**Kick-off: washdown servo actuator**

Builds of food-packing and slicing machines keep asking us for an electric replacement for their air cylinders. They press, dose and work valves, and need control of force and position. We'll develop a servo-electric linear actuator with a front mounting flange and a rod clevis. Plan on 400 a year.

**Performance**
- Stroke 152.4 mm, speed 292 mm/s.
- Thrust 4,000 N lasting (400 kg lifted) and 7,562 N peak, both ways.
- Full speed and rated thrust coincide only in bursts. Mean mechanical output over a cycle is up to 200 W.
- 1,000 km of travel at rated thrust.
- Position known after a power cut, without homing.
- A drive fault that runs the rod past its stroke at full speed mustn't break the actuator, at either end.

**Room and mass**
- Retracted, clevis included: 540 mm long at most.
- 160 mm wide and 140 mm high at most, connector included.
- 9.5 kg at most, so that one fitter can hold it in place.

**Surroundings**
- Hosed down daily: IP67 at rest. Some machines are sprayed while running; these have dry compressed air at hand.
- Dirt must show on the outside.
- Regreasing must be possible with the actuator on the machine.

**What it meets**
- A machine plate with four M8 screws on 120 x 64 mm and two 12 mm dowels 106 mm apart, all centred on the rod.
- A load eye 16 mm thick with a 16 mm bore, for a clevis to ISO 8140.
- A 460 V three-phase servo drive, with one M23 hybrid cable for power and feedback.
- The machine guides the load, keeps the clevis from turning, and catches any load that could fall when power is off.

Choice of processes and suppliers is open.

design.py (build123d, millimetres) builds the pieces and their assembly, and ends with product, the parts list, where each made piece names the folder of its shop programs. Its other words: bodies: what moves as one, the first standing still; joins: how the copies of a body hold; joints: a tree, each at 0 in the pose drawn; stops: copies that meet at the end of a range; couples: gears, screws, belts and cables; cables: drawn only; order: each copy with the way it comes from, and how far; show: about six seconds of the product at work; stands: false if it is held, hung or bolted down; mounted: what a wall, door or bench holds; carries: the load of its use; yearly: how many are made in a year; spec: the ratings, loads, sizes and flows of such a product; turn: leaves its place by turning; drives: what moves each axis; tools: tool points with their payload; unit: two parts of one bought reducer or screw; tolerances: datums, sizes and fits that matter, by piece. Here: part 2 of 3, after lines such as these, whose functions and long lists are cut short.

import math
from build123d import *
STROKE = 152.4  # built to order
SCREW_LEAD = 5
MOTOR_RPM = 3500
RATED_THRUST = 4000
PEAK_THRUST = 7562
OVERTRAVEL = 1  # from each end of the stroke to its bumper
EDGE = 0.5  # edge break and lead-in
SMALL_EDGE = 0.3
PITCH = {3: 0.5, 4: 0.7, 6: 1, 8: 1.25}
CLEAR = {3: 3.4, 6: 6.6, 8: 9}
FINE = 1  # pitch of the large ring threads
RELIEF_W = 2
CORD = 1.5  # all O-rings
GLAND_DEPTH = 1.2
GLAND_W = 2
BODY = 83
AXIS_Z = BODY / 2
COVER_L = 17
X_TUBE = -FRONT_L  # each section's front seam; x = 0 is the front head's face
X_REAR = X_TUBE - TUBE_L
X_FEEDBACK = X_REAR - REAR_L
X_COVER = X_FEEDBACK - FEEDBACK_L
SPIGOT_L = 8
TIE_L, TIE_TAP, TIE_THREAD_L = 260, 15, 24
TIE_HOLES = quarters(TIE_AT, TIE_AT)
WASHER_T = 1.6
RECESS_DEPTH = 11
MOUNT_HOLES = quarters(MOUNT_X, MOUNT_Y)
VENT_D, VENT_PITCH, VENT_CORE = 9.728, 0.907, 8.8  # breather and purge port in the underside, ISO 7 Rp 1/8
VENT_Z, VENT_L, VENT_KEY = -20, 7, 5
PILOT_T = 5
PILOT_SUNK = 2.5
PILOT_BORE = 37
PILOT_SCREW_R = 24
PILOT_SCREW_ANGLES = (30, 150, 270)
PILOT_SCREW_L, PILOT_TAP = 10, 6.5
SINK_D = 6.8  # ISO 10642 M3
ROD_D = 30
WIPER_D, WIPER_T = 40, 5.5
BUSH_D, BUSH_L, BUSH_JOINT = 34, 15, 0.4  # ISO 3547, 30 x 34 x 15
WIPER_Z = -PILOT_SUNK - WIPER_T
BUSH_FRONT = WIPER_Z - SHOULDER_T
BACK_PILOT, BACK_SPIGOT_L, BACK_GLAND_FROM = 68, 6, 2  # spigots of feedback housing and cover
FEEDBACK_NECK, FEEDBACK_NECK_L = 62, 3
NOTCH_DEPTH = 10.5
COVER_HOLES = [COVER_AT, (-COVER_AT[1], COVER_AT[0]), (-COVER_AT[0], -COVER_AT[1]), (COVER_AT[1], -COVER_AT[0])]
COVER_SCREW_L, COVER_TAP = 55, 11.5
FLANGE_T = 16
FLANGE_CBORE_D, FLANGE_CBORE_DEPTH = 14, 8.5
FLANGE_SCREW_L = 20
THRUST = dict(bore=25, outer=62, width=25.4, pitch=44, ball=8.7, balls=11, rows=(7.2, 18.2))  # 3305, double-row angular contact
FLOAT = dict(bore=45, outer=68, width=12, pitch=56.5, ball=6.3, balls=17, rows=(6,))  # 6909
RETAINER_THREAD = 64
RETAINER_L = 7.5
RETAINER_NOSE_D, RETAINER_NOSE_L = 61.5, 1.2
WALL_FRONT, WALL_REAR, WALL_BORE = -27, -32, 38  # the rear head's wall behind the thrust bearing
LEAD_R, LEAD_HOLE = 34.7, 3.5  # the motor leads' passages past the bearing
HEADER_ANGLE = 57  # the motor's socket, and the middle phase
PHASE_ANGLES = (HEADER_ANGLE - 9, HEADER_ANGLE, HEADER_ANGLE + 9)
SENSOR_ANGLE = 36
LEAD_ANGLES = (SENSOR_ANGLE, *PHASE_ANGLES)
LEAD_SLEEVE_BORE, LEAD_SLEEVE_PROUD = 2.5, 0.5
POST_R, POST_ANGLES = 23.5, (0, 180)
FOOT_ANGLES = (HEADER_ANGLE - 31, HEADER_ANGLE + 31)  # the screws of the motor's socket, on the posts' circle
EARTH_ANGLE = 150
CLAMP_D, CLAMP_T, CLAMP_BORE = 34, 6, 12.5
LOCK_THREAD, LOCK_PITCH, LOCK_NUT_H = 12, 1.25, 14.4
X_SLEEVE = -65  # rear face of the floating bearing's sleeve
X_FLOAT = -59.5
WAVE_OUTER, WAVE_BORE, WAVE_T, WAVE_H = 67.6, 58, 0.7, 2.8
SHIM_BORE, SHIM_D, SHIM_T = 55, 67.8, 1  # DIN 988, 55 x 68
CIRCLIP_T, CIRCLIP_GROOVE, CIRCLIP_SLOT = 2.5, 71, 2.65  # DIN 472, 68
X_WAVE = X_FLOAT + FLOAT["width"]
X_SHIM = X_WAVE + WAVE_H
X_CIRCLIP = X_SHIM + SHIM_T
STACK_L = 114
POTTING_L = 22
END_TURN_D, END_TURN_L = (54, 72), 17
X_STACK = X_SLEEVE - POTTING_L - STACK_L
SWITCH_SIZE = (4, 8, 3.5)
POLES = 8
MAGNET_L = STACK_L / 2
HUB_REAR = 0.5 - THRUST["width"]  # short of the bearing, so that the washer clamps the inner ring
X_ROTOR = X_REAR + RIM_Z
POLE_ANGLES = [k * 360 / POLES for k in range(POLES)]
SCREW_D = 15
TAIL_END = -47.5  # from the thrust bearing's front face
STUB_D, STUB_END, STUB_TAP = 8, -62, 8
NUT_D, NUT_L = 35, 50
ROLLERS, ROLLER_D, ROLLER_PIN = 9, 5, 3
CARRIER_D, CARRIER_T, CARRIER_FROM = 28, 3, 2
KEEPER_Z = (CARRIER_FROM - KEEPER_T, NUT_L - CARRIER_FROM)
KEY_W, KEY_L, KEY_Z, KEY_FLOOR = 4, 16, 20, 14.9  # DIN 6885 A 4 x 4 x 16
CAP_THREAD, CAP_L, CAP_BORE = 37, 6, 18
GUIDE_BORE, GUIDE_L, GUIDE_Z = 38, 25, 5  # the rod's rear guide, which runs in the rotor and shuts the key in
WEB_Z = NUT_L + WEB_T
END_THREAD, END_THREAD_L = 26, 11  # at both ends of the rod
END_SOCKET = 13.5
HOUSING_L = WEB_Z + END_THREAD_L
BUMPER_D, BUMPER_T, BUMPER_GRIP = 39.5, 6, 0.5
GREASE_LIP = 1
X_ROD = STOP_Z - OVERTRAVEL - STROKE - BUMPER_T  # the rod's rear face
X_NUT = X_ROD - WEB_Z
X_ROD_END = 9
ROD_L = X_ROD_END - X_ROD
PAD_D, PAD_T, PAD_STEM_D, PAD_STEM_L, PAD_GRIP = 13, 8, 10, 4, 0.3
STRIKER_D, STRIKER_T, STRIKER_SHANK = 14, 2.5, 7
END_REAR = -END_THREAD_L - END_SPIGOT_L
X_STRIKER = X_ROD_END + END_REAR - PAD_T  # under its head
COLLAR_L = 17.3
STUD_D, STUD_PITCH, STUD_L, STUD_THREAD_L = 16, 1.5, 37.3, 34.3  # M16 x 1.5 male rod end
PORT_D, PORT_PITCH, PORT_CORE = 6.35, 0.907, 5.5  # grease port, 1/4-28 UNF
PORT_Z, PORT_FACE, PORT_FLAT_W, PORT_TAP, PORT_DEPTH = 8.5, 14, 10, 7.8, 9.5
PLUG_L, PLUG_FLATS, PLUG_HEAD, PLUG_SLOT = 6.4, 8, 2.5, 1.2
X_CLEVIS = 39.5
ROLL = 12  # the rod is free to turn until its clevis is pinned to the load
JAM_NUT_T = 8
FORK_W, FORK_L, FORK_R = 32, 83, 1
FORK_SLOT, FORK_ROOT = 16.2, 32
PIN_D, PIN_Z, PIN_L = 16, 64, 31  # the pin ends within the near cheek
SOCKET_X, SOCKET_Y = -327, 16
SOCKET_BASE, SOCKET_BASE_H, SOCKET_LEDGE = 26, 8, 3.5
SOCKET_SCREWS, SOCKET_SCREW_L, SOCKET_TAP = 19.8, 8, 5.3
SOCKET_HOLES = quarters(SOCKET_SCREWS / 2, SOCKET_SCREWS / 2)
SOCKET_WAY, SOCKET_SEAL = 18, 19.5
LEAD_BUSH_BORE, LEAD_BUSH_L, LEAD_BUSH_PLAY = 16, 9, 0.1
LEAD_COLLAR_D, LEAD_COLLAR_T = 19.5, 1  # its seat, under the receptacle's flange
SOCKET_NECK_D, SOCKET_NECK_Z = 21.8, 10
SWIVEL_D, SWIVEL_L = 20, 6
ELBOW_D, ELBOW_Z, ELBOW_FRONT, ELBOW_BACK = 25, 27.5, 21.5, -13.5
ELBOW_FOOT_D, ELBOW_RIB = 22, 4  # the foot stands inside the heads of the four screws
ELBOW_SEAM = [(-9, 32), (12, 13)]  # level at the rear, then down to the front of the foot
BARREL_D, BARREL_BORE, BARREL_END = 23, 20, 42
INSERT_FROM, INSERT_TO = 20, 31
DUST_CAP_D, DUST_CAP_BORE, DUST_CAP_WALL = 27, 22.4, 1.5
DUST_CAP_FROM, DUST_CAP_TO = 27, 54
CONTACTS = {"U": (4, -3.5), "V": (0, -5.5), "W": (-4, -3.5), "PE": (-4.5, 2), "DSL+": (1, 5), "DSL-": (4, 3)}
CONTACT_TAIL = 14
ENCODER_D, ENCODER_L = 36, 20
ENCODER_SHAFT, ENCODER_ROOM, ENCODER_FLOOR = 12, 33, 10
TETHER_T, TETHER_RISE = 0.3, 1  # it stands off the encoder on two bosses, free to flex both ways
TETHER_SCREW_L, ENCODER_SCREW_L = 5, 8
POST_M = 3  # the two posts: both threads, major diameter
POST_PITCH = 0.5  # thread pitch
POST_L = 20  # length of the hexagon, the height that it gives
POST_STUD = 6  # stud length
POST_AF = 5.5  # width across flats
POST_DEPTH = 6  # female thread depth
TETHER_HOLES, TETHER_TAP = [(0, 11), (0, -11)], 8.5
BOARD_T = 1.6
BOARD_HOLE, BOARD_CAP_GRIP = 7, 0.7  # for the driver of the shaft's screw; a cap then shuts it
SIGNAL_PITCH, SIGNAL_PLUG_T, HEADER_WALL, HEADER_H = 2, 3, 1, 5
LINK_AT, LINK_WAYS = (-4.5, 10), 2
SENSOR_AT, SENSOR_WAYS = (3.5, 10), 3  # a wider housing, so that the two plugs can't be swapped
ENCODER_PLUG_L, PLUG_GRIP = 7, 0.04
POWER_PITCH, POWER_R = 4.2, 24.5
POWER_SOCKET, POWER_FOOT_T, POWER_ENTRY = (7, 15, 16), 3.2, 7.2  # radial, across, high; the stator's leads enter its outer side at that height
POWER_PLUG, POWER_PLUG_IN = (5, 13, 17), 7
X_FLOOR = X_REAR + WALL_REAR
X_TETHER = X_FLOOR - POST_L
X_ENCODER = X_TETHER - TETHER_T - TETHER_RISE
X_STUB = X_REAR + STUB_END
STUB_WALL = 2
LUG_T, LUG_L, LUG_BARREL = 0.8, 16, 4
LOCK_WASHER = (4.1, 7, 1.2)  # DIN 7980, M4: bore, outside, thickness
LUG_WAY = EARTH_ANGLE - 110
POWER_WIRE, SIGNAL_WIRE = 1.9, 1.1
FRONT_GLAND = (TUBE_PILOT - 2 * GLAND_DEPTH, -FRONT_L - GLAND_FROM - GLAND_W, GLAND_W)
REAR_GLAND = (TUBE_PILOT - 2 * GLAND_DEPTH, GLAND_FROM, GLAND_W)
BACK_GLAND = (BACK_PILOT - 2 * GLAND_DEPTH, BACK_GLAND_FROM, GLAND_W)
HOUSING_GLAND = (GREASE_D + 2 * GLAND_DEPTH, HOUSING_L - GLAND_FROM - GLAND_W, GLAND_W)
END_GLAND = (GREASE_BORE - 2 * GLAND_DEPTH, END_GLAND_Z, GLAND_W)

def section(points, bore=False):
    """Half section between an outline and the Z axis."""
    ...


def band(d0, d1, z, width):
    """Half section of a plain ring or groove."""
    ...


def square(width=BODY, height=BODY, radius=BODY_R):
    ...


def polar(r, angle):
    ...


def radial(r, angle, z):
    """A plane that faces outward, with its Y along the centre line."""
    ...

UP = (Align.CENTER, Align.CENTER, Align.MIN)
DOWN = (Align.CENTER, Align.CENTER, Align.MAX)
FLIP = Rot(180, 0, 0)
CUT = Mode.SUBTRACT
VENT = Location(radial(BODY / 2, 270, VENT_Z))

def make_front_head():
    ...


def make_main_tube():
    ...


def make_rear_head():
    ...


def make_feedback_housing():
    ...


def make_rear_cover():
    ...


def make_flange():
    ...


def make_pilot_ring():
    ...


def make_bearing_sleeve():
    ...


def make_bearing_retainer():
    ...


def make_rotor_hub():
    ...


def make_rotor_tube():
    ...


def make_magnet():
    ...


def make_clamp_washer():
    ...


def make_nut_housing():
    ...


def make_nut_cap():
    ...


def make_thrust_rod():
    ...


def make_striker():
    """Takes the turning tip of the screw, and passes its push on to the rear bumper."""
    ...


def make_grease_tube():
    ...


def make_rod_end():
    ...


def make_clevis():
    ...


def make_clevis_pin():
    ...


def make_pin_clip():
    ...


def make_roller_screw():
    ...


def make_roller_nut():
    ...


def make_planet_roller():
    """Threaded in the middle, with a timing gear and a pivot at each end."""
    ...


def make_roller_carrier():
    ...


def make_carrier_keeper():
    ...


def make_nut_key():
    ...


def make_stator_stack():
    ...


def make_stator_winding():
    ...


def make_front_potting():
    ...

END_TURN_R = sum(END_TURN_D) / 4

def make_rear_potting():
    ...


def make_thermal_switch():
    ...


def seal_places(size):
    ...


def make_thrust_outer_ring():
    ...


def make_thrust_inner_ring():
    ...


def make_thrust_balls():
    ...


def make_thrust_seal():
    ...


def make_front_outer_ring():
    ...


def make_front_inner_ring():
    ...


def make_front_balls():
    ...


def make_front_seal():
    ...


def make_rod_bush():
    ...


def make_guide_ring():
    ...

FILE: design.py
def make_wave_spring():
    rise = (WAVE_H - WAVE_T) / 2
    rims = [Edge.make_spline([(*polar(d / 2, a), rise + rise * math.cos(math.radians(3 * a))) for a in range(0, 360, 10)], periodic=True) for d in (WAVE_BORE, WAVE_OUTER)]
    with BuildPart() as spring:
        extrude(Face.make_surface_from_curves(*rims), WAVE_T, dir=(0, 0, 1))
    return spring.part


def make_spring_shim():
    with BuildPart() as shim:
        revolve(band(SHIM_BORE, SHIM_D, 0, SHIM_T), Axis.Z)
    return shim.part


def make_circlip():
    outer, widest, lug, gap, hole = CIRCLIP_GROOVE / 2, 6.1, 7.8, 9.6, 3
    eyes = [(side * (gap / 2 + hole), -math.sqrt((outer - lug / 2 - 0.5) ** 2 - (gap / 2 + hole) ** 2)) for side in (-1, 1)]
    with BuildPart() as ring:
        with BuildSketch():
            Circle(outer)
            with Locations((0, -0.2 * widest)):
                Circle(outer - 0.8 * widest, mode=CUT)
            with Locations(*eyes):
                Circle(lug / 2 - 0.5)
                Circle(hole / 2, mode=CUT)
            Rectangle(gap, 2 * outer, align=(Align.CENTER, Align.MAX), mode=CUT)
        extrude(amount=CIRCLIP_T)
    return ring.part


# ================================================================ bought: seals and bumpers
def o_ring(bore, cord=CORD):
    with BuildPart() as ring:
        Torus((bore + cord) / 2, cord / 2)
    return ring.part


def make_tube_seal():
    return o_ring(REAR_GLAND[0])


def make_cover_seal():
    return o_ring(BACK_GLAND[0])


def make_rod_end_seal():
    return o_ring(END_GLAND[0])


def make_grease_tube_seal():
    return o_ring(HOUSING_GLAND[0] - 2 * CORD)


def make_receptacle_seal():
    return o_ring(SOCKET_SEAL)


def make_wiper():
    lip, tip = ROD_D - 0.5, WIPER_T + PILOT_T
    with BuildPart() as wiper:
        revolve(section([(WIPER_D + 0.3, 0, EDGE), (WIPER_D + 0.3, WIPER_T), (PILOT_BORE - 0.6, WIPER_T), (PILOT_BORE - 0.6, tip - 3), (lip + 2, tip)]), Axis.Z)
        revolve(section([(ROD_D + 2, 0), (lip, 1.5), (lip, 2), (ROD_D + 2.5, 4), (ROD_D + 2.5, tip - 4), (lip, tip - 0.5), (lip, tip)], bore=True), Axis.Z, mode=CUT)
    return wiper.part


def make_front_bumper():
    with BuildPart() as bumper:
        revolve(section([(BUMPER_D, 0, EDGE), (BUMPER_D, BUMPER_T, EDGE)]), Axis.Z)
        revolve(section([(ROD_D - BUMPER_GRIP, 0, EDGE), (ROD_D - BUMPER_GRIP, BUMPER_T, EDGE)], bore=True), Axis.Z, mode=CUT)
    return bumper.part


def make_rear_bumper():
    with BuildPart() as pad:
        revolve(section([(PAD_D, -PAD_T, EDGE), (PAD_D, 0), (PAD_STEM_D + PAD_GRIP, 0), (PAD_STEM_D + PAD_GRIP, PAD_STEM_L, EDGE)]), Axis.Z)
        revolve(section([(STRIKER_SHANK - PAD_GRIP, -PAD_T, EDGE), (STRIKER_SHANK - PAD_GRIP, PAD_STEM_L)], bore=True), Axis.Z, mode=CUT)
    return pad.part


def make_breather():
    """Its taper thread drawn plain, with the membrane across its inner end."""
    with BuildPart() as plug:
        revolve(section([(VENT_D, -VENT_L, EDGE), (VENT_D, 0, EDGE)]), Axis.Z)
        extrude(hexagon(VENT_KEY), -VENT_L / 2, mode=CUT)
        Cylinder(VENT_KEY / 2 - 0.5, VENT_L - 1, align=DOWN, mode=CUT)
    return plug.part


# ================================================================ bought: receptacle (X forward, Z up, on the housing's top face)
BARREL = Plane((0, 0, ELBOW_Z), x_dir=(0, 1, 0), z_dir=(1, 0, 0))


def make_receptacle_flange():
    with BuildPart() as base:
        extrude(square(SOCKET_BASE, SOCKET_BASE, 3), SOCKET_BASE_H)
        chamfer(base.edges().group_by(Axis.Z)[-1], EDGE)
        with BuildSketch(Plane.XY.offset(SOCKET_LEDGE)):  # room for the screws' heads
            with GridLocations(SOCKET_SCREWS + 6, SOCKET_SCREWS + 6, 2, 2):
                RectangleRounded(12, 12, 3)
        extrude(amount=SOCKET_BASE_H, mode=CUT)
        Cylinder(SOCKET_NECK_D / 2, SOCKET_NECK_Z, align=UP)
        revolve(section([(SOCKET_WAY, 0), (SOCKET_WAY, SOCKET_NECK_Z - SWIVEL_L), (SWIVEL_D, SOCKET_NECK_Z - SWIVEL_L), (SWIVEL_D, SOCKET_NECK_Z, SMALL_EDGE)], bore=True), Axis.Z, mode=CUT)
        revolve(band(SOCKET_SEAL, SOCKET_SEAL + 2 * GLAND_W, 0, GLAND_DEPTH), Axis.Z, mode=CUT)
        with Locations(*SOCKET_HOLES):
            Hole(CLEAR[3] / 2 - 0.1)
    return base.part


def make_lead_bush():
    body, collar = SOCKET_WAY - LEAD_BUSH_PLAY, LEAD_COLLAR_D - LEAD_BUSH_PLAY
    with BuildPart() as bush:
        revolve(section([(body, -LEAD_BUSH_L, SMALL_EDGE), (body, -LEAD_COLLAR_T), (collar, -LEAD_COLLAR_T), (collar, -LEAD_BUSH_PLAY)]), Axis.Z)
        revolve(section([(LEAD_BUSH_BORE, -LEAD_BUSH_L, EDGE), (LEAD_BUSH_BORE, -LEAD_BUSH_PLAY, EDGE)], bore=True), Axis.Z, mode=CUT)
    return bush.part


def make_lead_sleeve():
    with BuildPart() as sleeve:
        revolve(band(LEAD_SLEEVE_BORE, LEAD_HOLE - 0.1, WALL_REAR - LEAD_SLEEVE_PROUD, SPIGOT_L - WALL_REAR + 2 * LEAD_SLEEVE_PROUD), Axis.Z)
    return sleeve.part


RIB_X, LID_TOP = ELBOW_BACK + ELBOW_RIB, ELBOW_Z + ELBOW_D / 2 + 0.3


def under_seam():
    (x0, z0), (x1, z1) = ELBOW_SEAM
    with BuildPart() as room:
        with BuildSketch(Plane.XZ):
            Polygon((ELBOW_BACK - 1, 0), (x1, 0), (x1, z1), (x0, z0), (ELBOW_BACK - 1, z0), align=None)
        extrude(amount=ELBOW_D, both=True)
    return room.part


def elbow_column():
    """The foot, and the rib that takes the lid's screw."""
    with BuildPart() as column:
        revolve(section([(SWIVEL_D, SOCKET_NECK_Z - SWIVEL_L + EDGE, SMALL_EDGE), (SWIVEL_D, SOCKET_NECK_Z), (ELBOW_FOOT_D, SOCKET_NECK_Z, EDGE), (ELBOW_FOOT_D, ELBOW_SEAM[0][1])]), Axis.Z)
        with Locations((RIB_X, 0, SOCKET_NECK_Z + 1)):
            Cylinder(ELBOW_RIB, LID_TOP - SOCKET_NECK_Z - 1, align=UP)
    return column.part


def elbow_way():
    with BuildPart() as way:
        Cylinder(SOCKET_WAY / 2 - 0.5, ELBOW_Z + 4, align=UP)
        with BuildSketch(BARREL.offset(-4)):
            Circle(SOCKET_WAY / 2 + 0.2)
        extrude(amount=ELBOW_FRONT + 4)
    return way.part


def make_receptacle_elbow():
    with BuildPart() as elbow:
        add(elbow_column())
        add(under_seam(), mode=Mode.INTERSECT)
        add(elbow_way(), mode=CUT)
    return elbow.part


def make_receptacle_lid():
    """A barrel that narrows to the rear and ends in a slanting seam; it carries the insert, and is shut by its own captive screw."""
    r = ELBOW_D / 2
    with BuildPart() as lid:
        with BuildSketch(BARREL.offset(ELBOW_BACK)):
            Circle(r)
        extrude(amount=ELBOW_FRONT - ELBOW_BACK)
        chamfer(lid.edges().group_by(Axis.X)[-1], EDGE)
        with BuildSketch() as plan:
            Polygon((ELBOW_FRONT, -r - 1), (ELBOW_FRONT, r + 1), (-2, r + 1), (ELBOW_BACK + 0.5, ELBOW_RIB + 1), (ELBOW_BACK + 0.5, -ELBOW_RIB - 1), (-2, -r - 1), align=None)
            fillet(plan.vertices().group_by(Axis.X)[0], ELBOW_RIB)
            fillet([v for v in plan.vertices() if abs(v.X + 2) < 0.1], r)
        extrude(amount=LID_TOP, mode=Mode.INTERSECT)
        add(elbow_column())
        add(under_seam(), mode=CUT)
        add(elbow_way(), mode=CUT)
        with Locations((RIB_X, 0, LID_TOP)):  # the screw's head
            Cylinder(2.5, 0.8, mode=CUT)
        with BuildSketch(Plane((RIB_X, 0, LID_TOP))):
            RegularPolygon(1.3, 6)
        extrude(amount=-1.8, mode=CUT)
        with Locations(*[(11, side * r, ELBOW_Z - 1) for side in (-1, 1)]):  # spanner flats
            Box(7, 1.2, 12, mode=CUT)
        with Locations(*[(6, side * r, ELBOW_Z + 5.5) for side in (-1, 1)]):  # the crease along each shoulder
            Box(26, 3.6, 0.6, mode=CUT)
    return lid.part


def make_receptacle_barrel():
    """M23 x 1 with quick-lock; along Z from the swivel axis."""
    with BuildPart() as barrel:
        revolve(section([(ELBOW_D - 1, ELBOW_FRONT), (ELBOW_D - 1, ELBOW_FRONT + 0.7), (BARREL_D - 2, ELBOW_FRONT + 0.7), (BARREL_D - 2, ELBOW_FRONT + 3.7), (BARREL_D, ELBOW_FRONT + 3.7),
                         (BARREL_D, BARREL_END, EDGE)]), Axis.Z)
        revolve(section([(SOCKET_WAY, ELBOW_FRONT), (SOCKET_WAY, INSERT_TO), (BARREL_BORE, INSERT_TO), (BARREL_BORE, BARREL_END, SMALL_EDGE)], bore=True), Axis.Z, mode=CUT)
    return barrel.part


def make_receptacle_ring():
    return o_ring(BARREL_D - 2, 2.5)


def make_receptacle_insert():
    with BuildPart() as insert:
        revolve(section([(SOCKET_WAY, INSERT_FROM), (SOCKET_WAY, INSERT_TO)]), Axis.Z)
        for name, place in CONTACTS.items():
            pin = 1 if name.startswith("DSL") else 2
            with Locations((*place, CONTACT_TAIL)):
                Cylinder(pin / 2 + 0.5, INSERT_FROM - CONTACT_TAIL, align=UP)  # crimp barrel
                Cylinder(pin / 2, BARREL_END - 2 - CONTACT_TAIL, align=UP)
    return insert.part


def make_dust_cap():
    with BuildPart() as cap:
        revolve(section([(DUST_CAP_D, DUST_CAP_FROM), (DUST_CAP_D, DUST_CAP_TO)]), Axis.Z)
        fillet(cap.edges().group_by(Axis.Z)[-1], 4)
        fillet(cap.edges().group_by(Axis.Z)[0], 1)
        with Locations((0, 0, DUST_CAP_TO - 1.5)):  # the drip that dipping leaves
            Sphere(3.2)
        revolve(section([(DUST_CAP_BORE, DUST_CAP_FROM), (DUST_CAP_BORE, DUST_CAP_TO - DUST_CAP_WALL, 2)]), Axis.Z, mode=CUT)
    return cap.part


# ================================================================ bought: encoder (z = 0 on its front face)
def make_encoder_body():
    with BuildPart() as body:
        revolve(section([(ENCODER_D, -ENCODER_L, SMALL_EDGE), (ENCODER_D, 0, EDGE)]), Axis.Z)
        revolve(section([(ENCODER_ROOM, -ENCODER_L), (ENCODER_ROOM, -ENCODER_FLOOR), (ENCODER_SHAFT + 0.1, -ENCODER_FLOOR), (ENCODER_SHAFT + 0.1, 0)], bore=True), Axis.Z, mode=CUT)
        with Locations(*TETHER_HOLES):
            Cylinder(3 / 2, TETHER_TAP, align=DOWN, mode=CUT)
    return body.part


def make_encoder_shaft():
    seat = X_STUB - X_ENCODER
    disc = seat - STUB_WALL - 2
    with BuildPart() as shaft:
        revolve(section([(ENCODER_ROOM - 4, disc - 1), (ENCODER_ROOM - 4, disc), (ENCODER_SHAFT, disc), (ENCODER_SHAFT, 2, SMALL_EDGE)]), Axis.Z)  # with its code disc
        revolve(section([(6.5, disc - 1), (6.5, seat - STUB_WALL), (CLEAR[3], seat - STUB_WALL), (CLEAR[3], seat), (STUB_D + 0.02, seat), (STUB_D + 0.02, 2, EDGE)], bore=True), Axis.Z, mode=CUT)
    return shaft.part


def make_encoder_board():
    with BuildPart() as board:
        revolve(band(BOARD_HOLE, ENCODER_ROOM - 0.1, -ENCODER_L, BOARD_T), Axis.Z)
        with Locations((0, 0, -ENCODER_L)):
            with Locations((-8, -5), (8, -5)):  # interface and turn counter
                Box(6, 6, 1, align=DOWN)
            for place, ways in ((LINK_AT, LINK_WAYS), (SENSOR_AT, SENSOR_WAYS)):
                with Locations(place):
                    Box(ways * SIGNAL_PITCH + 1 + 2 * HEADER_WALL, SIGNAL_PLUG_T + 2 * HEADER_WALL, HEADER_H, align=DOWN)
                    with Locations((0, 0, -HEADER_WALL)):
                        add(signal_plug(ways), mode=CUT)
        with Locations((0, -11, BOARD_T - ENCODER_L)):  # the scanner over the code disc
            Box(6, 5, 2.5, align=UP)
    return board.part


def make_encoder_cap():
    with BuildPart() as cap:
        revolve(section([(BOARD_HOLE + 2, -1, SMALL_EDGE), (BOARD_HOLE + 2, 0), (BOARD_HOLE + BOARD_CAP_GRIP, 0), (BOARD_HOLE + BOARD_CAP_GRIP, BOARD_T + EDGE, EDGE)]), Axis.Z)
    return cap.part


def keyed_plug(x, y, length, grip):
    with BuildPart() as plug:
        Box(x + grip, y + grip, length, align=DOWN)
        with Locations((x / 5, y / 2, 0)):  # key
            Box(1.5, 1, length, align=DOWN)
    return plug.part


def signal_plug(ways, grip=0):
    return keyed_plug(ways * SIGNAL_PITCH + 1, SIGNAL_PLUG_T, ENCODER_PLUG_L, grip)


def make_encoder_plug():
    return signal_plug(LINK_WAYS, PLUG_GRIP)


def make_sensor_plug():
    return signal_plug(SENSOR_WAYS, PLUG_GRIP)


def make_motor_plug():
    return keyed_plug(*POWER_PLUG, PLUG_GRIP)


def make_motor_socket():
    """On the rear head's wall; X runs outward from the centre line."""
    feet = [polar(POST_R, a - HEADER_ANGLE) for a in FOOT_ANGLES]
    with BuildPart() as socket:
        with BuildSketch():
            for foot, side in zip(feet, (-1, 1)):
                SlotArc(Edge.make_line(foot, (POWER_R, side * POWER_PITCH)), 6)
            with Locations(*feet):
                Circle(CLEAR[3] / 2, mode=CUT)
        extrude(amount=POWER_FOOT_T, dir=(0, 0, -1))
        with Locations((POWER_R, 0)):
            Box(*POWER_SOCKET, align=DOWN)
            with Locations((0, 0, POWER_PLUG_IN - POWER_SOCKET[2])):
                add(keyed_plug(*POWER_PLUG, 0), mode=CUT)
    return socket.part


def make_encoder_tether():
    """A flat spring: stiff against turning, soft along and across the shaft."""
    with BuildPart() as tether:
        with BuildSketch():
            Circle(ENCODER_D / 2 + 1)
            SlotCenterToCenter(2 * POST_R, 7)
            Circle(ENCODER_SHAFT / 2 + 1, mode=CUT)
            for a in POST_ANGLES:
                SlotArc(Edge.make_circle(ENCODER_D / 2 - 3, start_angle=a + 120, end_angle=a + 240), 1.5, mode=CUT)
            with Locations(*[polar(POST_R, a) for a in POST_ANGLES], *TETHER_HOLES):
                Circle(CLEAR[3] / 2, mode=CUT)
        extrude(amount=TETHER_T)
        with Locations(*TETHER_HOLES):
            Cylinder(CLEAR[3] / 2 + 1, TETHER_RISE, align=DOWN)
            Hole(CLEAR[3] / 2)
    return tether.part


def make_earth_terminal():
    with BuildPart() as lug:
        with BuildSketch():
            Circle(4)
            Rectangle(LUG_L / 2 + 1, 3, align=(Align.MIN, Align.CENTER))
            Circle(4.3 / 2, mode=CUT)
        extrude(amount=-LUG_T)
        with BuildSketch(Plane((LUG_L / 2, 0, -LUG_BARREL / 2 - 0.1), z_dir=(1, 0, 0))):
            Circle(LUG_BARREL / 2)
        extrude(amount=LUG_L / 2)
    return lug.part


# ================================================================ bought: fasteners
def hexagon(flats, z=0):
    with BuildSketch(Plane.XY.offset(z)) as outline:
        RegularPolygon(flats / 2, 6, major_radius=False)
    return outline.sketch


def hex_block(flats, height):
    corners, bevel = 1.16 * flats, 0.05 * flats
    with BuildPart() as block:
        extrude(hexagon(flats), height)
        revolve(section([(flats - 0.1, 0), (corners, bevel), (corners, height - bevel), (flats - 0.1, height)]), Axis.Z, mode=Mode.INTERSECT)
    return block.part


def shank(d, length):
    return section([(d, -length, 0.1 * d), (d, 0)])


def hex_screw(d, length, flats, head):
    with BuildPart() as screw:
        add(hex_block(flats, head))
        revolve(shank(d, length), Axis.Z)
    return screw.part


def cap_screw(d, length, head_d, key):
    with BuildPart() as screw:
        revolve(section([(head_d, 0), (head_d, d, 0.1 * d)]), Axis.Z)
        extrude(hexagon(key, d), -0.55 * d, mode=CUT)
        revolve(shank(d, length), Axis.Z)
    return screw.part


def make_tie_bolt():
    return hex_screw(6, TIE_L, 10, 4)


def make_cover_screw():
    return hex_screw(6, COVER_SCREW_L, 10, 4)


def make_grease_plug():
    with BuildPart() as plug:
        add(hex_screw(PORT_D, PLUG_L, PLUG_FLATS, PLUG_HEAD))
        with Locations((0, 0, PLUG_HEAD)):
            Box(2 * PLUG_FLATS, PLUG_SLOT, PLUG_SLOT, align=DOWN, mode=CUT)
    return plug.part


def make_flange_screw():
    return cap_screw(8, FLANGE_SCREW_L, 13, 6)


def make_receptacle_screw():
    return cap_screw(3, SOCKET_SCREW_L, 5.5, 2.5)


def make_tether_screw():
    return cap_screw(3, TETHER_SCREW_L, 5.5, 2.5)


def make_encoder_screw():
    return cap_screw(3, ENCODER_SCREW_L, 5.5, 2.5)


def make_earth_screw():
    return cap_screw(4, 6, 7, 3)


def make_pilot_screw():
    with BuildPart() as screw:
        revolve(section([(3, -PILOT_SCREW_L, SMALL_EDGE), (3, -1.86), (6.72, 0)]), Axis.Z)
        extrude(hexagon(2), -1.5, mode=CUT)
    return screw.part


def make_washer():
    with BuildPart() as washer:
        revolve(band(6.4, 12, 0, WASHER_T), Axis.Z)
    return washer.part


def make_lock_washer():
    bore, outside, thickness = LOCK_WASHER
    with BuildPart() as washer:
        revolve(band(bore, outside, 0, thickness), Axis.Z, 350)
    return washer.part


def make_jam_nut():
    with BuildPart() as nut:
        add(hex_block(24, JAM_NUT_T))
        Hole(STUD_D / 2)
    return nut.part


def make_lock_nut():
    with BuildPart() as nut:
        add(hex_block(18, 10.8))
        revolve(section([(16.9, 10.8), (16.9, LOCK_NUT_H, 1.2)]), Axis.Z)
        Hole(LOCK_THREAD / 2)
    return nut.part


def make_post_standoff():
    up, down = (Align.CENTER, Align.CENTER, Align.MIN), (Align.CENTER, Align.CENTER, Align.MAX)
    with BuildPart() as standoff:
        Cylinder(0.59 * POST_AF, POST_L, align=up)
        chamfer(standoff.edges().filter_by(GeomType.CIRCLE), 0.08 * POST_AF)  # turned ends, which cut the hexagon's corners
        with BuildSketch():
            RegularPolygon(POST_AF / 2, 6, major_radius=False, rotation=30)
        extrude(amount=POST_L, mode=Mode.INTERSECT)
        with Locations((0, 0, POST_L)):
            Cylinder(POST_M / 2, POST_DEPTH, align=down, mode=Mode.SUBTRACT)  # female thread, at its major diameter
        Cylinder(POST_M / 2 - 0.65 * POST_PITCH, 1.5 * POST_PITCH, align=down)  # undercut
        with Locations((0, 0, -1.5 * POST_PITCH)):
            Cylinder(POST_M / 2, POST_STUD - 1.5 * POST_PITCH, align=down)  # stud
        chamfer(standoff.edges().group_by(Axis.Z)[0], 0.6 * POST_PITCH)
    return standoff.part


# ================================================================ places
def at(x, across=0, up=0):
    """On or beside the centre line, facing forward."""
    return Location(Plane((x, across, AXIS_Z + up), x_dir=(0, 1, 0), z_dir=(1, 0, 0)))


def rolled(x):
    """On the rod."""
    return at(x) * Rot(0, 0, ROLL)


def middle(groove):
    return groove[1] + groove[2] / 2


SOCKET = Pos(SOCKET_X, SOCKET_Y, BODY)
X_PIN = X_CLEVIS + PIN_Z
X_NOTCH = X_COVER - COVER_L + NOTCH_DEPTH
X_PLUG = X_ENCODER - ENCODER_L - HEADER_WALL
X_POWER_PLUG = X_FLOOR - POWER_SOCKET[2] + POWER_PLUG_IN

if __name__ == "__main__":
    magnet, roller, carrier, washer = make_magnet(), make_planet_roller(), make_roller_carrier(), make_washer()
    receptacle_screw, tether_screw = make_receptacle_screw(), make_tether_screw()
    tie_bolt, cover_screw, flange_screw, pilot_screw, post = make_tie_bolt(), make_cover_screw(), make_flange_screw(), make_pilot_screw(), make_post_standoff()
    tube_seal, cover_seal, thrust_balls, keeper, lead_sleeve = make_tube_seal(), make_cover_seal(), make_thrust_balls(), make_carrier_keeper(), make_lead_sleeve()
    thrust_seal, front_seal, encoder_screw = make_thrust_seal(), make_front_seal(), make_encoder_screw()
    assembly = Compound(children=[
        at(X_REAR) * make_rear_head(),  # Rear head-1
        at(X_TUBE) * make_main_tube(),  # Main tube-1
        at(0) * make_front_head(),  # Front head-1
        at(X_FEEDBACK) * make_feedback_housing(),  # Feedback housing-1
        at(X_COVER) * make_rear_cover(),  # Rear cover-1
        at(0) * make_flange(),  # Flange-1
        *[at(x) * tube_seal for x in (X_REAR + middle(REAR_GLAND), middle(FRONT_GLAND))],  # Tube O-ring
        *[at(x + middle(BACK_GLAND)) * cover_seal for x in (X_FEEDBACK, X_COVER)],  # Cover O-ring
        *[at(-RECESS_DEPTH, *hole) * washer for hole in TIE_HOLES],  # Washer
        *[at(X_NOTCH, *hole) * FLIP * washer for hole in COVER_HOLES],  # Washer
        *[at(WASHER_T - RECESS_DEPTH, *hole) * tie_bolt for hole in TIE_HOLES],  # Tie bolt
        *[at(X_NOTCH - WASHER_T, *hole) * FLIP * cover_screw for hole in COVER_HOLES],  # Cover screw
        *[at(FLANGE_T - FLANGE_CBORE_DEPTH, *hole) * flange_screw for hole in MOUNT_HOLES],  # Flange screw
        at(BUSH_FRONT - BUSH_L) * make_rod_bush(),  # Rod bush-1
        at(0) * VENT * make_breather(),  # Breather-1
        at(WIPER_Z) * make_wiper(),  # Wiper-1
        at(-PILOT_SUNK) * make_pilot_ring(),  # Pilot ring-1
        *[at(PILOT_T - PILOT_SUNK - (SINK_D - 6.72) / 2, *polar(PILOT_SCREW_R, a)) * pilot_screw for a in PILOT_SCREW_ANGLES],  # Pilot screw
        at(X_STACK) * make_stator_stack(),  # Stator stack-1
        at(X_STACK) * make_stator_winding(),  # Stator winding-1
        at(X_STACK + STACK_L) * make_front_potting(),  # Stator front potting-1
        at(X_STACK) * make_rear_potting(),  # Stator rear potting-1
        at(X_STACK - END_TURN_L) * Rot(0, 0, SENSOR_ANGLE) * Pos(END_TURN_R, 0) * make_thermal_switch(),  # Thermal switch-1
        at(X_REAR - THRUST["width"]) * make_thrust_outer_ring(),  # Thrust bearing outer ring-1
        at(X_REAR - THRUST["width"]) * make_thrust_inner_ring(),  # Thrust bearing inner ring-1
        *[at(X_REAR - THRUST["width"] + z) * thrust_balls for z in THRUST["rows"]],  # Thrust bearing balls
        *[at(X_REAR - THRUST["width"] + z) * thrust_seal for z in seal_places(THRUST)],  # Thrust bearing seal
        at(X_REAR) * make_bearing_retainer(),  # Bearing retainer-1
        *[at(X_REAR, *polar(LEAD_R, a)) * lead_sleeve for a in LEAD_ANGLES],  # Lead sleeve
        at(X_SLEEVE) * make_bearing_sleeve(),  # Bearing sleeve-1
        at(X_FLOAT) * make_front_outer_ring(),  # Front bearing outer ring-1
        at(X_FLOAT) * make_front_inner_ring(),  # Front bearing inner ring-1
        at(X_FLOAT + FLOAT["rows"][0]) * make_front_balls(),  # Front bearing balls-1
        *[at(X_FLOAT + z) * front_seal for z in seal_places(FLOAT)],  # Front bearing seal
        at(X_WAVE) * make_wave_spring(),  # Wave spring-1
        at(X_SHIM) * make_spring_shim(),  # Spring shim-1
        at(X_CIRCLIP) * make_circlip(),  # Circlip-1
        at(X_REAR) * make_rotor_hub(),  # Rotor hub-1
        at(X_ROTOR) * make_rotor_tube(),  # Rotor tube-1
        *[at(X_STACK + z) * Rot(0, 0, a) * magnet for a in POLE_ANGLES for z in (0, MAGNET_L)],  # Rotor magnet
        at(X_REAR) * make_roller_screw(),  # Roller screw-1
        at(X_REAR - THRUST["width"] - CLAMP_T) * make_clamp_washer(),  # Clamp washer-1
        at(X_REAR - THRUST["width"] - CLAMP_T) * FLIP * make_lock_nut(),  # Lock nut-1
        rolled(X_NUT) * make_roller_nut(),  # Roller nut-1
        *[rolled(X_NUT) * Pos(*polar((SCREW_D + ROLLER_D) / 2, 90 + (k + 0.5) * 360 / ROLLERS)) * roller for k in range(ROLLERS)],  # Planet roller
        *[rolled(X_NUT + z) * carrier for z in (CARRIER_FROM, NUT_L - CARRIER_FROM - CARRIER_T)],  # Roller carrier
        *[rolled(X_NUT + z) * keeper for z in KEEPER_Z],  # Carrier snap ring
        rolled(X_NUT) * Location(radial(KEY_FLOOR, 90, KEY_Z)) * Rot(0, 0, 90) * make_nut_key(),  # Nut key-1
        rolled(X_NUT) * make_nut_housing(),  # Nut housing-1
        rolled(X_NUT) * make_nut_cap(),  # Nut cap-1
        rolled(X_NUT + GUIDE_Z) * make_guide_ring(),  # Guide ring-1
        rolled(X_ROD) * make_front_bumper(),  # Front bumper-1
        rolled(X_NUT + middle(HOUSING_GLAND)) * make_grease_tube_seal(),  # Grease tube O-ring-1
        rolled(X_NUT + NUT_L + GREASE_LIP) * make_grease_tube(),  # Grease tube-1
        rolled(X_ROD) * make_thrust_rod(),  # Thrust rod-1
        rolled(X_ROD_END) * make_rod_end(),  # Rod end-1
        rolled(X_ROD_END + middle(END_GLAND)) * make_rod_end_seal(),  # Rod end O-ring-1
        rolled(X_ROD_END + END_REAR) * make_rear_bumper(),  # Rear bumper-1
        rolled(X_STRIKER) * make_striker(),  # Striker-1
        rolled(X_ROD_END) * Location(radial(PORT_FACE, 90, PORT_Z)) * make_grease_plug(),  # Grease plug-1
        rolled(X_CLEVIS - JAM_NUT_T) * make_jam_nut(),  # Jam nut-1
        rolled(X_CLEVIS) * make_clevis(),  # Clevis-1
        rolled(X_CLEVIS) * Location(radial(FORK_W / 2, 0, PIN_Z)) * make_clevis_pin(),  # Clevis pin-1
        rolled(X_CLEVIS) * make_pin_clip(),  # Pin clip-1
        *[at(X_FLOOR, *polar(POST_R, a)) * FLIP * post for a in POST_ANGLES],  # Encoder post
        at(X_TETHER - TETHER_T) * make_encoder_tether(),  # Encoder tether-1
        at(X_ENCODER) * make_encoder_body(),  # Encoder body-1
        at(X_ENCODER) * make_encoder_shaft(),  # Encoder shaft-1
        at(X_ENCODER) * make_encoder_board(),  # Encoder board-1
        at(X_ENCODER - ENCODER_L) * make_encoder_cap(),  # Encoder cap-1
        at(X_PLUG, *LINK_AT) * make_encoder_plug(),  # Encoder plug-1
        at(X_PLUG, *SENSOR_AT) * make_sensor_plug(),  # Thermal switch plug-1
        at(X_FLOOR) * Rot(0, 0, HEADER_ANGLE) * make_motor_socket(),  # Motor socket-1
        at(X_POWER_PLUG, *polar(POWER_R, HEADER_ANGLE)) * Rot(0, 0, HEADER_ANGLE) * make_motor_plug(),  # Motor plug-1
        *[at(X_FLOOR - POWER_FOOT_T, *polar(POST_R, a)) * FLIP * encoder_screw for a in FOOT_ANGLES],  # Motor socket screw
        *[at(X_TETHER - TETHER_T, *polar(POST_R, a)) * FLIP * tether_screw for a in POST_ANGLES],  # Tether screw
        *[at(X_TETHER, *hole) * tether_screw for hole in TETHER_HOLES],  # Tether screw
        at(X_STUB - STUB_WALL) * FLIP * encoder_screw,  # Encoder screw-1
        at(X_FLOOR, *polar(POST_R, EARTH_ANGLE)) * Rot(0, 0, LUG_WAY) * make_earth_terminal(),  # Earth terminal-1
        at(X_FLOOR - LUG_T, *polar(POST_R, EARTH_ANGLE)) * FLIP * make_lock_washer(),  # Earth lock washer-1
        at(X_FLOOR - LUG_T - LOCK_WASHER[2], *polar(POST_R, EARTH_ANGLE)) * FLIP * make_earth_screw(),  # Earth screw-1
        SOCKET * make_lead_bush(),  # Lead bush-1
        SOCKET * make_receptacle_flange(),  # Receptacle flange-1
        SOCKET * Pos(0, 0, GLAND_DEPTH / 2) * make_receptacle_seal(),  # Receptacle O-ring-1
        *[SOCKET * Pos(x, y, SOCKET_LEDGE) * receptacle_screw for x, y in SOCKET_HOLES],  # Receptacle screw
        SOCKET * make_receptacle_elbow(),  # Receptacle elbow-1
        SOCKET * make_receptacle_lid(),  # Receptacle lid-1
        SOCKET * Location(BARREL) * make_receptacle_barrel(),  # Receptacle barrel-1
        SOCKET * Location(BARREL.offset(ELBOW_FRONT + 2.2)) * make_receptacle_ring(),  # Receptacle damping ring-1
        SOCKET * Location(BARREL) * make_receptacle_insert(),  # Receptacle insert-1
        SOCKET * Location(BARREL) * make_dust_cap(),  # Dust cap-1
    ])


# ================================================================ product
WHITE = "#f3f2e9 paint"  # epoxy, listed piece by piece; the closed body is sprayed again, over its seams, screw heads and receptacle
MASKED = "aluminium"  # in all five sections the bores, spigots and seam faces stay bare, and carry the earth from one to the next
ALUMINIUM = "aluminium 6061-T6"
STAINLESS = "stainless steel 316"
FORWARD, BACK, ABOVE, BELOW = [1, 0, 0], [-1, 0, 0], [0, 0, 1], [0, 0, -1]
PIN_WAY = [0, *polar(1, ROLL)]
PORT_WAY = [0, *polar(1, 90 + ROLL)]

MOTOR = "frameless servo motor stator 76 x 114, bore 52, 8 poles, 460 V, 4 A, 4.4 N m, peak 13 N m, 3500 rpm, with thermal switch"
SCREW_SET = "planetary roller screw and nut 15 x 5, 26 kN, ends machined to drawing"
THRUST_BEARING = "double-row angular contact ball bearing 3305-2RS C3, sealed, 25 x 62 x 25.4, 32 kN"
FRONT_BEARING = "deep groove ball bearing 6909-2RZ C3, gap seals, 45 x 68 x 12, 14 kN"
ENCODER = "multi-turn absolute encoder 36 mm, blind hollow shaft 8, two-wire digital link, 12 V 0.15 A"
RECEPTACLE = "M23 hybrid angled receptacle connector, 4 power and 2 signal contacts, 630 V, 30 A, IP67"


def thread(male, d, pitch, z0, z1, place=(0, 0)):
    return {"male": male, "d": d, "pitch": pitch, "from": [*place, z0], "to": [*place, z1]}


def made(folder, material, finish, **more):
    return {"folder": folder, "material": material, "finish": finish, **more}


def bought(name, material, finish, grams, **more):
    return {"bought": name, "material": material, "finish": finish, "grams": grams, **more}


def seal(size):
    return {"bought": f"ORING {size}x{CORD}", "material": "rubber FKM", "finish": "black rubber"}


def fastener(name, finish="stainless steel"):
    return {"bought": name, "material": STAINLESS, "finish": finish}

def copies(name, count, first=1):
    return [f"{name}-{k}" for k in range(first, first + count)]


def put(names, way=None, travel=None):
    step = {"put": [names] if isinstance(names, str) else names}
    return {**step, "from": way, "travel": travel} if way else step


def spot(x, across, up, way=BACK):
    return ["frame", [x, across, AXIS_Z + up], way]


def into_receptacle(contact):
    """Up through the housing's top, round the elbow and into a contact."""
    across, up = CONTACTS[contact]
    x, y, z, turn = SOCKET_X - up, SOCKET_Y + across, BODY / 2 + ELBOW_Z, 12
    return [spot(x, y, BODY / 2 - 6, ABOVE), spot(x, y, z - turn, ABOVE), spot(SOCKET_X + turn, y, z + up, FORWARD), spot(SOCKET_X + CONTACT_TAIL, y, z + up, FORWARD)]


def past_bearing(angle, start, aside=0):
    """From the end turns through a passage in the rear head."""
    def place(r):
        return polar(r, angle + math.degrees(aside / r))
    return [spot(start, *place(END_TURN_R)), spot(X_STACK - POTTING_L - 2, *place(END_TURN_R)), spot(X_REAR + SPIGOT_L + 3, *place(LEAD_R)), spot(X_FLOOR - LEAD_SLEEVE_PROUD, *place(LEAD_R))]


def power_way(r, way):
    """One of the three ways of the motor's plug and socket, at that distance from the centre line."""
    return [a + b for a, b in zip(polar(r, HEADER_ANGLE), polar((way - 1) * POWER_PITCH, HEADER_ANGLE + 90))]


def wire(d, colour, points):
    return {"d": d, "finish": f"{colour} plastic", "through": points}


X_LOOP = X_PLUG - ENCODER_PLUG_L  # the signal wires turn in the rear cover's pocket
EARTH_AT = polar(POST_R, EARTH_ANGLE)
PHASE_COLOURS = ("brown", "black", "grey")


def along_lug(length):
    return EARTH_AT[0] + polar(length, LUG_WAY)[0], EARTH_AT[1] + polar(length, LUG_WAY)[1]


def stator_lead(way):
    entry = spot(X_FLOOR - POWER_ENTRY, *power_way(POWER_R + POWER_SOCKET[0] / 2, way), [0, *polar(-1, HEADER_ANGLE)])
    return wire(POWER_WIRE, PHASE_COLOURS[way], [*past_bearing(PHASE_ANGLES[way], X_STACK - END_TURN_L), entry])


def receptacle_lead(way):
    return wire(POWER_WIRE, PHASE_COLOURS[way], [spot(X_POWER_PLUG - POWER_PLUG[2], *power_way(POWER_R, way)), *into_receptacle("UVW"[way])])


def sensor_wire(way, aside):
    """In under the feedback housing's spigot, and round the encoder to its plug."""
    neck = polar(FEEDBACK_NECK / 2 - 1.5, SENSOR_ANGLE + 2 * aside)
    across, up = polar(23, SENSOR_ANGLE - 12 + 6 * aside)
    plug = (SENSOR_AT[0] + way * SIGNAL_PITCH, SENSOR_AT[1])
    inward = [0, plug[0] - across, plug[1] - up]
    return wire(SIGNAL_WIRE, "white", [*past_bearing(SENSOR_ANGLE, X_STACK - END_TURN_L - SWITCH_SIZE[2], aside), spot(X_FEEDBACK + BACK_SPIGOT_L, *neck), spot(X_FEEDBACK - FEEDBACK_NECK_L - 1, *neck),
                                       spot(X_LOOP, across, up), spot(X_LOOP - 10 - aside, (across + plug[0]) / 2, (up + plug[1]) / 2, inward), spot(X_LOOP, *plug, FORWARD)])


def link_wire(way, contact, colour):
    across, up = LINK_AT[0] + way * SIGNAL_PITCH / 2, LINK_AT[1]
    return wire(SIGNAL_WIRE, colour, [spot(X_LOOP, across, up), spot(X_LOOP - 7, across + 3, up + 6, [0, 1, 2]), spot(X_LOOP - 1, across + 11, up + 12, [2, 1, 0]), *into_receptacle(contact)])


def limits(d, z, size, **more):
    """A round face of that diameter, with its band about the size as drawn."""
    return {"at": [d / 2, 0, z], "size": size, **more}


def gland_limits(groove):
    return limits(groove[0], middle(groove), "h9", ra=1.6)


def drawing(datums, *features):
    return {"general": "ISO 2768-mK", "datums": [[d / 2, 0, z] for d, z in datums], "features": list(features)}


ROLLER_NUT = ["Roller nut-1", *copies("Planet roller", ROLLERS), *copies("Roller carrier", 2), *copies("Carrier snap ring", 2)]
STATOR = ["Stator stack-1", "Stator winding-1", "Stator front potting-1", "Stator rear potting-1", "Thermal switch-1"]

product = {
    "name": "Integrated servo rod actuator with flange and clevis",
    "yearly": 400,
    "pieces": {
        "Front head": made("front_head", ALUMINIUM, WHITE),
        "Main tube": made("main_tube", "aluminium 6063-T6", WHITE, inside=MASKED),
        "Rear head": made("rear_head", ALUMINIUM, WHITE, inside=MASKED, threads=[thread(False, RETAINER_THREAD, FINE, RELIEF_W / 2, SPIGOT_L)]),
        "Feedback housing": made("feedback_housing", ALUMINIUM, WHITE, inside=MASKED),
        "Rear cover": made("rear_cover", ALUMINIUM, WHITE),
        "Flange": made("flange", ALUMINIUM, WHITE),
        "Pilot ring": made("pilot_ring", STAINLESS, "stainless steel"),
        "Bearing sleeve": made("bearing_sleeve", ALUMINIUM, "hard anodised aluminium"),
        "Bearing retainer": made("bearing_retainer", "steel C45", "blackened steel", threads=[thread(True, RETAINER_THREAD, FINE, RETAINER_NOSE_L, RETAINER_L)]),
        "Rotor hub": made("rotor_hub", "structural steel S355", "bright steel"),
        "Rotor tube": made("rotor_tube", "structural steel S355", "bright steel"),
        "Clamp washer": made("clamp_washer", "steel C45", "blackened steel"),
        "Nut housing": made("nut_housing", "steel C45", "blackened steel",
                            threads=[thread(False, CAP_THREAD, FINE, -CAP_L, 0), thread(True, END_THREAD, FINE, WEB_Z + RELIEF_W, HOUSING_L)]),
        "Nut cap": made("nut_cap", "steel C45", "blackened steel", threads=[thread(True, CAP_THREAD, FINE, -CAP_L, 0)]),
        "Thrust rod": made("thrust_rod", STAINLESS, "polished stainless steel",
                           threads=[thread(False, END_THREAD, FINE, 0, END_SOCKET - RELIEF_W), thread(False, END_THREAD, FINE, ROD_L - END_SOCKET + RELIEF_W, ROD_L)]),
        "Striker": made("striker", "alloy steel 42CrMo4", "blackened steel"),
        "Grease tube": made("grease_tube", "aluminium 6063-T6", "aluminium"),
        "Rod end": made("rod_end", STAINLESS, "stainless steel",
                        threads=[thread(True, END_THREAD, FINE, -END_THREAD_L, -RELIEF_W), thread(True, STUD_D, STUD_PITCH, COLLAR_L + STUD_L - STUD_THREAD_L, COLLAR_L + STUD_L)]),
        "Clevis": made("clevis", "stainless steel 303", "stainless steel", threads=[thread(False, STUD_D, STUD_PITCH, 0, FORK_ROOT)]),
        "Clevis pin": made("clevis_pin", "stainless steel 304", "stainless steel", set=True),
        "Pin clip": made("pin_clip", "stainless spring steel 301", "stainless steel", flexible=True),

        "Stator stack": bought(MOTOR, "laminated silicon steel", "grey steel", 1300),
        "Stator winding": bought(MOTOR, "copper", "copper", 460),
        "Stator front potting": bought(MOTOR, "epoxy resin", "#c8961e plastic", 35),
        "Stator rear potting": bought(MOTOR, "epoxy resin", "#c8961e plastic", 35),
        "Thermal switch": bought(MOTOR, "ceramic", "white plastic", 1),
        "Rotor magnet": bought("neodymium magnet segment 57 x 13 x 2.5, N42SH, nickel plated", "neodymium", "nickel", 12.3),
        "Roller screw": bought(SCREW_SET, "bearing steel", "bright steel", 353,
                               threads=[thread(True, LOCK_THREAD, LOCK_PITCH, TAIL_END, HUB_REAR - 1), thread(False, 3, PITCH[3], STUB_END, STUB_END + STUB_TAP)]),
        "Roller nut": bought(SCREW_SET, "bearing steel", "ground steel", 172),
        "Planet roller": bought(SCREW_SET, "bearing steel", "bright steel", 6),
        "Roller carrier": bought(SCREW_SET, "steel", "grey steel", 8),
        "Carrier snap ring": bought(SCREW_SET, "spring steel", "blackened spring steel", 1.2),
        "Nut key": bought("parallel key DIN6885 A 4 x 4 x 16, steel C45", "steel C45", "bright steel", 1.9),
        "Thrust bearing outer ring": bought(THRUST_BEARING, "bearing steel", "ground steel", 180),
        "Thrust bearing inner ring": bought(THRUST_BEARING, "bearing steel", "ground steel", 105),
        "Thrust bearing balls": bought(THRUST_BEARING, "bearing steel", "bright steel", 32),
        "Thrust bearing seal": bought(THRUST_BEARING, "rubber FKM", "black rubber", 1.5),
        "Front bearing outer ring": bought(FRONT_BEARING, "bearing steel", "ground steel", 62),
        "Front bearing inner ring": bought(FRONT_BEARING, "bearing steel", "ground steel", 47),
        "Front bearing balls": bought(FRONT_BEARING, "bearing steel", "bright steel", 21),
        "Front bearing seal": bought(FRONT_BEARING, "rubber FKM", "black rubber", 1.5),
        "Rod bush": bought("wrapped composite bush 30 x 34 x 15", "mild steel strip with sintered bronze and PTFE lining", "tin-plated steel", 22.5),  # runs dry
        "Guide ring": bought("split piston guide ring 38 x 41 x 25 with relief grooves, carbon-filled PTFE", "PTFE", "black plastic", 8, flexible=True),
        "Wave spring": bought("wave spring washer for bearing 6909, 67.6 x 58 x 0.7, free height 5.5, 130 N", "spring steel", "bright steel", 5),
        "Spring shim": bought("shim ring 55 x 68 x 1, steel, DIN 988", "steel", "bright steel", 9.7),
        "Circlip": bought("bore circlip DIN 472 68 x 2.5, groove 71 x 2.65", "spring steel", "blackened spring steel", 18, flexible=True),
        "Wiper": bought("double-lip rod wiper seal 30 x 40 x 5.5, lip 10.5 high, FKM", "rubber FKM", "black rubber", 7),
        "Front bumper": bought("bumper ring 29.5 x 39.5 x 6, polyester elastomer 55 Shore D, to 130 C", "TPE", "black rubber", 3.7),
        "Rear bumper": bought("push-in hollow bumper 13 x 8, stem 10, bore 7, polyester elastomer 55 Shore D, to 130 C", "TPE", "#c9a27c rubber", 1.1),
        "Breather": bought("flush breather vent plug R 1/8, stainless, with PTFE membrane, IP67", STAINLESS, "stainless steel", 3, threads=[thread(True, VENT_D, VENT_PITCH, 0, -VENT_L)]),
        "Tube O-ring": seal(74),
        "Cover O-ring": seal(65),
        "Rod end O-ring": seal(13.5),
        "Grease tube O-ring": seal(17.5),
        "Receptacle O-ring": seal(SOCKET_SEAL),
        "Encoder body": bought(ENCODER, "aluminium", "aluminium", 32, threads=[thread(False, 3, PITCH[3], 0, -TETHER_TAP, hole) for hole in TETHER_HOLES]),
        "Encoder shaft": bought(ENCODER, "stainless steel", "stainless steel", 14),
        "Encoder board": bought(ENCODER, "FR4", "green plastic", 5),
        "Encoder tether": bought("spring tether for a 36 mm encoder", "stainless spring steel", "stainless steel", 2),
        "Encoder cap": bought("push-in sealing plug for a 7 mm hole, silicone", "silicone", "black rubber", 0.2),
        "Encoder plug": bought("keyed crimp plug connector, 2 ways, 2 mm pitch, 2 A", "PA6", "white plastic", 0.2),
        "Thermal switch plug": bought("keyed crimp plug connector, 3 ways, 2 mm pitch, 2 A", "PA6", "white plastic", 0.3),
        "Motor socket": bought("angled socket connector with two feet, 3 ways, 4.2 mm pitch, round crimp contacts, 600 V, 13 A", "PA6 V0", "white plastic", 3),
        "Motor plug": bought("keyed crimp plug connector, 3 ways, 4.2 mm pitch, 600 V, 13 A", "PA6 V0", "white plastic", 2),
        "Encoder post": bought("male-female hexagon standoff M3 x 20 + 6, 5.5 across flats, brass", "brass", "brass", 4.45,
                               threads=[thread(True, POST_M, POST_PITCH, -1.5 * POST_PITCH, -POST_STUD), thread(False, POST_M, POST_PITCH, POST_L, POST_L - POST_DEPTH)]),
        "Earth terminal": bought("crimp ring terminal M4, 0.5-1.5 mm2", "tinned copper", "tin", 0.7),
        "Lead sleeve": bought("insulating sleeve, silicone on glass braid, bore 2.5, 41 long, 4 kV", "silicone", "#a8432a rubber", 0.3),
        "Lead bush": bought("insulating cable bush with collar, 18 x 16 x 9", "PA6", "black plastic", 0.5),
        "Receptacle flange": bought(RECEPTACLE, "zinc", WHITE, 17),
        "Receptacle elbow": bought(RECEPTACLE, "zinc", WHITE, 22),
        "Receptacle lid": bought(RECEPTACLE, "zinc", WHITE, 38),
        "Receptacle barrel": bought(RECEPTACLE, "brass", "nickel", 19),
        "Receptacle damping ring": bought(RECEPTACLE, "rubber FKM", "black rubber", 0.6),
        "Receptacle insert": bought(RECEPTACLE, "PBT with brass contacts", "black plastic", 8),
        "Dust cap": bought("soft vinyl dust cap for M23", "TPE", "#14161e plastic", 5),
        "Grease plug": bought("slotted hexagon grease port plug 1/4-28 UNF, stainless 316", STAINLESS, "stainless steel", 2, threads=[thread(True, PORT_D, PORT_PITCH, 0, -PLUG_L)]),
        "Tie bolt": bought(f"hexagon head tie bolt M6 x {TIE_L}, stainless A4-80", STAINLESS, WHITE, 60, threads=[thread(True, 6, PITCH[6], TIE_THREAD_L - TIE_L, -TIE_L)]),
        "Cover screw": fastener(f"ISO4017 M6x{COVER_SCREW_L}", WHITE),
        "Washer": fastener("ISO7089 M6", WHITE),
        "Flange screw": fastener(f"ISO4762 M8x{FLANGE_SCREW_L}"),
        "Pilot screw": fastener(f"ISO10642 M3x{PILOT_SCREW_L}"),
        "Receptacle screw": fastener(f"ISO4762 M3x{SOCKET_SCREW_L}", WHITE),
        "Tether screw": fastener(f"ISO4762 M3x{TETHER_SCREW_L}"),
        "Encoder screw": fastener(f"ISO4762 M3x{ENCODER_SCREW_L}"),
        "Motor socket screw": fastener(f"ISO4762 M3x{ENCODER_SCREW_L}"),
        "Earth lock washer": bought("spring lock washer M4, DIN 7980, square section, 4.1 x 7 x 1.2", "spring steel", "zinc steel", 0.2),
        "Earth screw": fastener("ISO4762 M4x6"),
        "Jam nut": fastener("ISO4035 M16x1.5"),
        "Lock nut": {"bought": "ISO10511 M12x1.25"},
    },
    # The ball rows turn at about half of the rotor's speed, and the rollers and their carriers circle the screw as they travel
    "bodies": {
        "frame": ["Rear head-1"],
        "rotor": ["Rotor hub-1", "Rotor tube-1", *copies("Rotor magnet", 2 * POLES), "Roller screw-1", "Clamp washer-1", "Lock nut-1",
                  "Thrust bearing inner ring-1", *copies("Thrust bearing balls", 2), "Front bearing inner ring-1", "Front bearing balls-1", "Encoder shaft-1", "Encoder screw-1"],
        "rod": ["Thrust rod-1", *ROLLER_NUT, "Nut key-1", "Nut housing-1", "Nut cap-1", "Guide ring-1", "Front bumper-1", "Grease tube O-ring-1", "Grease tube-1", "Rod end-1", "Rod end O-ring-1",
                "Rear bumper-1", "Striker-1", "Grease plug-1", "Jam nut-1", "Clevis-1", "Clevis pin-1", "Pin clip-1"],
    },
    "joins": [
        ["Stator stack-1", "Main tube-1", "glue"],  # potted in and cured at 120 C, so that the tube has shrunk on to it at any working heat
        ["Bearing sleeve-1", "Main tube-1", "glue"],  # retaining compound
        ["Rod bush-1", "Front head-1", "press"],
        ["Rotor tube-1", "Rotor hub-1", "weld"],  # laser seam all round
        *[[name, "Rotor tube-1", "glue"] for name in copies("Rotor magnet", 2 * POLES)],
        ["Roller screw-1", "Rotor hub-1", "press"],  # self-holding taper, drawn in by the lock nut
        ["Thrust bearing outer ring-1", "Rear head-1", "press"],  # shrunk in
        ["Thrust bearing inner ring-1", "Rotor hub-1", "press"],
        ["Front bearing inner ring-1", "Rotor tube-1", "press"],
        ["Front bumper-1", "Thrust rod-1", "press"],  # stretched over the rod
        ["Guide ring-1", "Nut housing-1", "snap"],  # sprung open over the housing, it closes into its groove
        ["Rear bumper-1", "Rod end-1", "press"],
        ["Striker-1", "Rear bumper-1", "press"],
        ["Clevis pin-1", "Pin clip-1", "stake"],
        ["Pin clip-1", "Clevis-1", "snap"],
        ["Encoder board-1", "Encoder body-1", "glue"],
        ["Encoder cap-1", "Encoder board-1", "press"],
        ["Encoder plug-1", "Encoder board-1", "press"],  # the three keyed plugs have friction locks
        ["Thermal switch plug-1", "Encoder board-1", "press"],
        ["Motor plug-1", "Motor socket-1", "press"],
        *[[name, "Rear head-1", "glue"] for name in copies("Lead sleeve", len(LEAD_ANGLES))],  # bedded in silicone; the leads slide in them
        ["Dust cap-1", "Receptacle barrel-1", "press"],
    ],
    # The rod has no key: it only slides once the driven machine holds the clevis against turning
    "joints": [
        {"name": "stroke", "type": "slide", "on": "frame", "moves": "rod", "at": [BUSH_FRONT - BUSH_L / 2, 0, AXIS_Z], "axis": FORWARD, "range": [0, STROKE]},
        {"name": "rotor", "type": "hinge", "on": "frame", "moves": "rotor", "at": [X_REAR - THRUST["width"] / 2, 0, AXIS_Z], "axis": FORWARD},
    ],
    # The rotor holds 34 J at top speed. The front bumper takes that in 2.7 of squeeze, at about 20 kN, and no metal meets.
    # The rear bumper takes half of top speed in its 3 of squeeze; then the striker bottoms in the rod end, with the nut cap still 1.1 off the hub.
    # All of this stop's force passes the screw's tip, whose friction arm (0.45) is less than the lead's (0.8), so it can't lock.
    "stops": [
        {"joint": "stroke", "at": -OVERTRAVEL, "between": ["Striker-1", "Roller screw-1"]},
        {"joint": "stroke", "at": STROKE + OVERTRAVEL, "between": ["Front bumper-1", "Front head-1"]},
    ],
    "couples": [{"follows": "rotor", "drive": "stroke", "ratio": -360 / SCREW_LEAD, "between": ["Roller screw-1", "Planet roller-1"], "unit": True}],
    "drives": [{"joint": "stroke", "by": ["Stator stack-1", "Rotor tube-1"], "rated": RATED_THRUST, "peak": PEAK_THRUST, "speed": round(MOTOR_RPM * SCREW_LEAD / 60), "brake": False}],
    # The payload is the rated thrust, along the rod; the driven machine guides it, and none of it hangs across the clevis
    "tools": [{"on": "Clevis-1", "at": [X_PIN, 0, AXIS_Z], "payload_kg": RATED_THRUST // 10}],
    "carries": [{"on": ["Clevis pin-1"], "newtons": PEAK_THRUST, "way": BACK}],
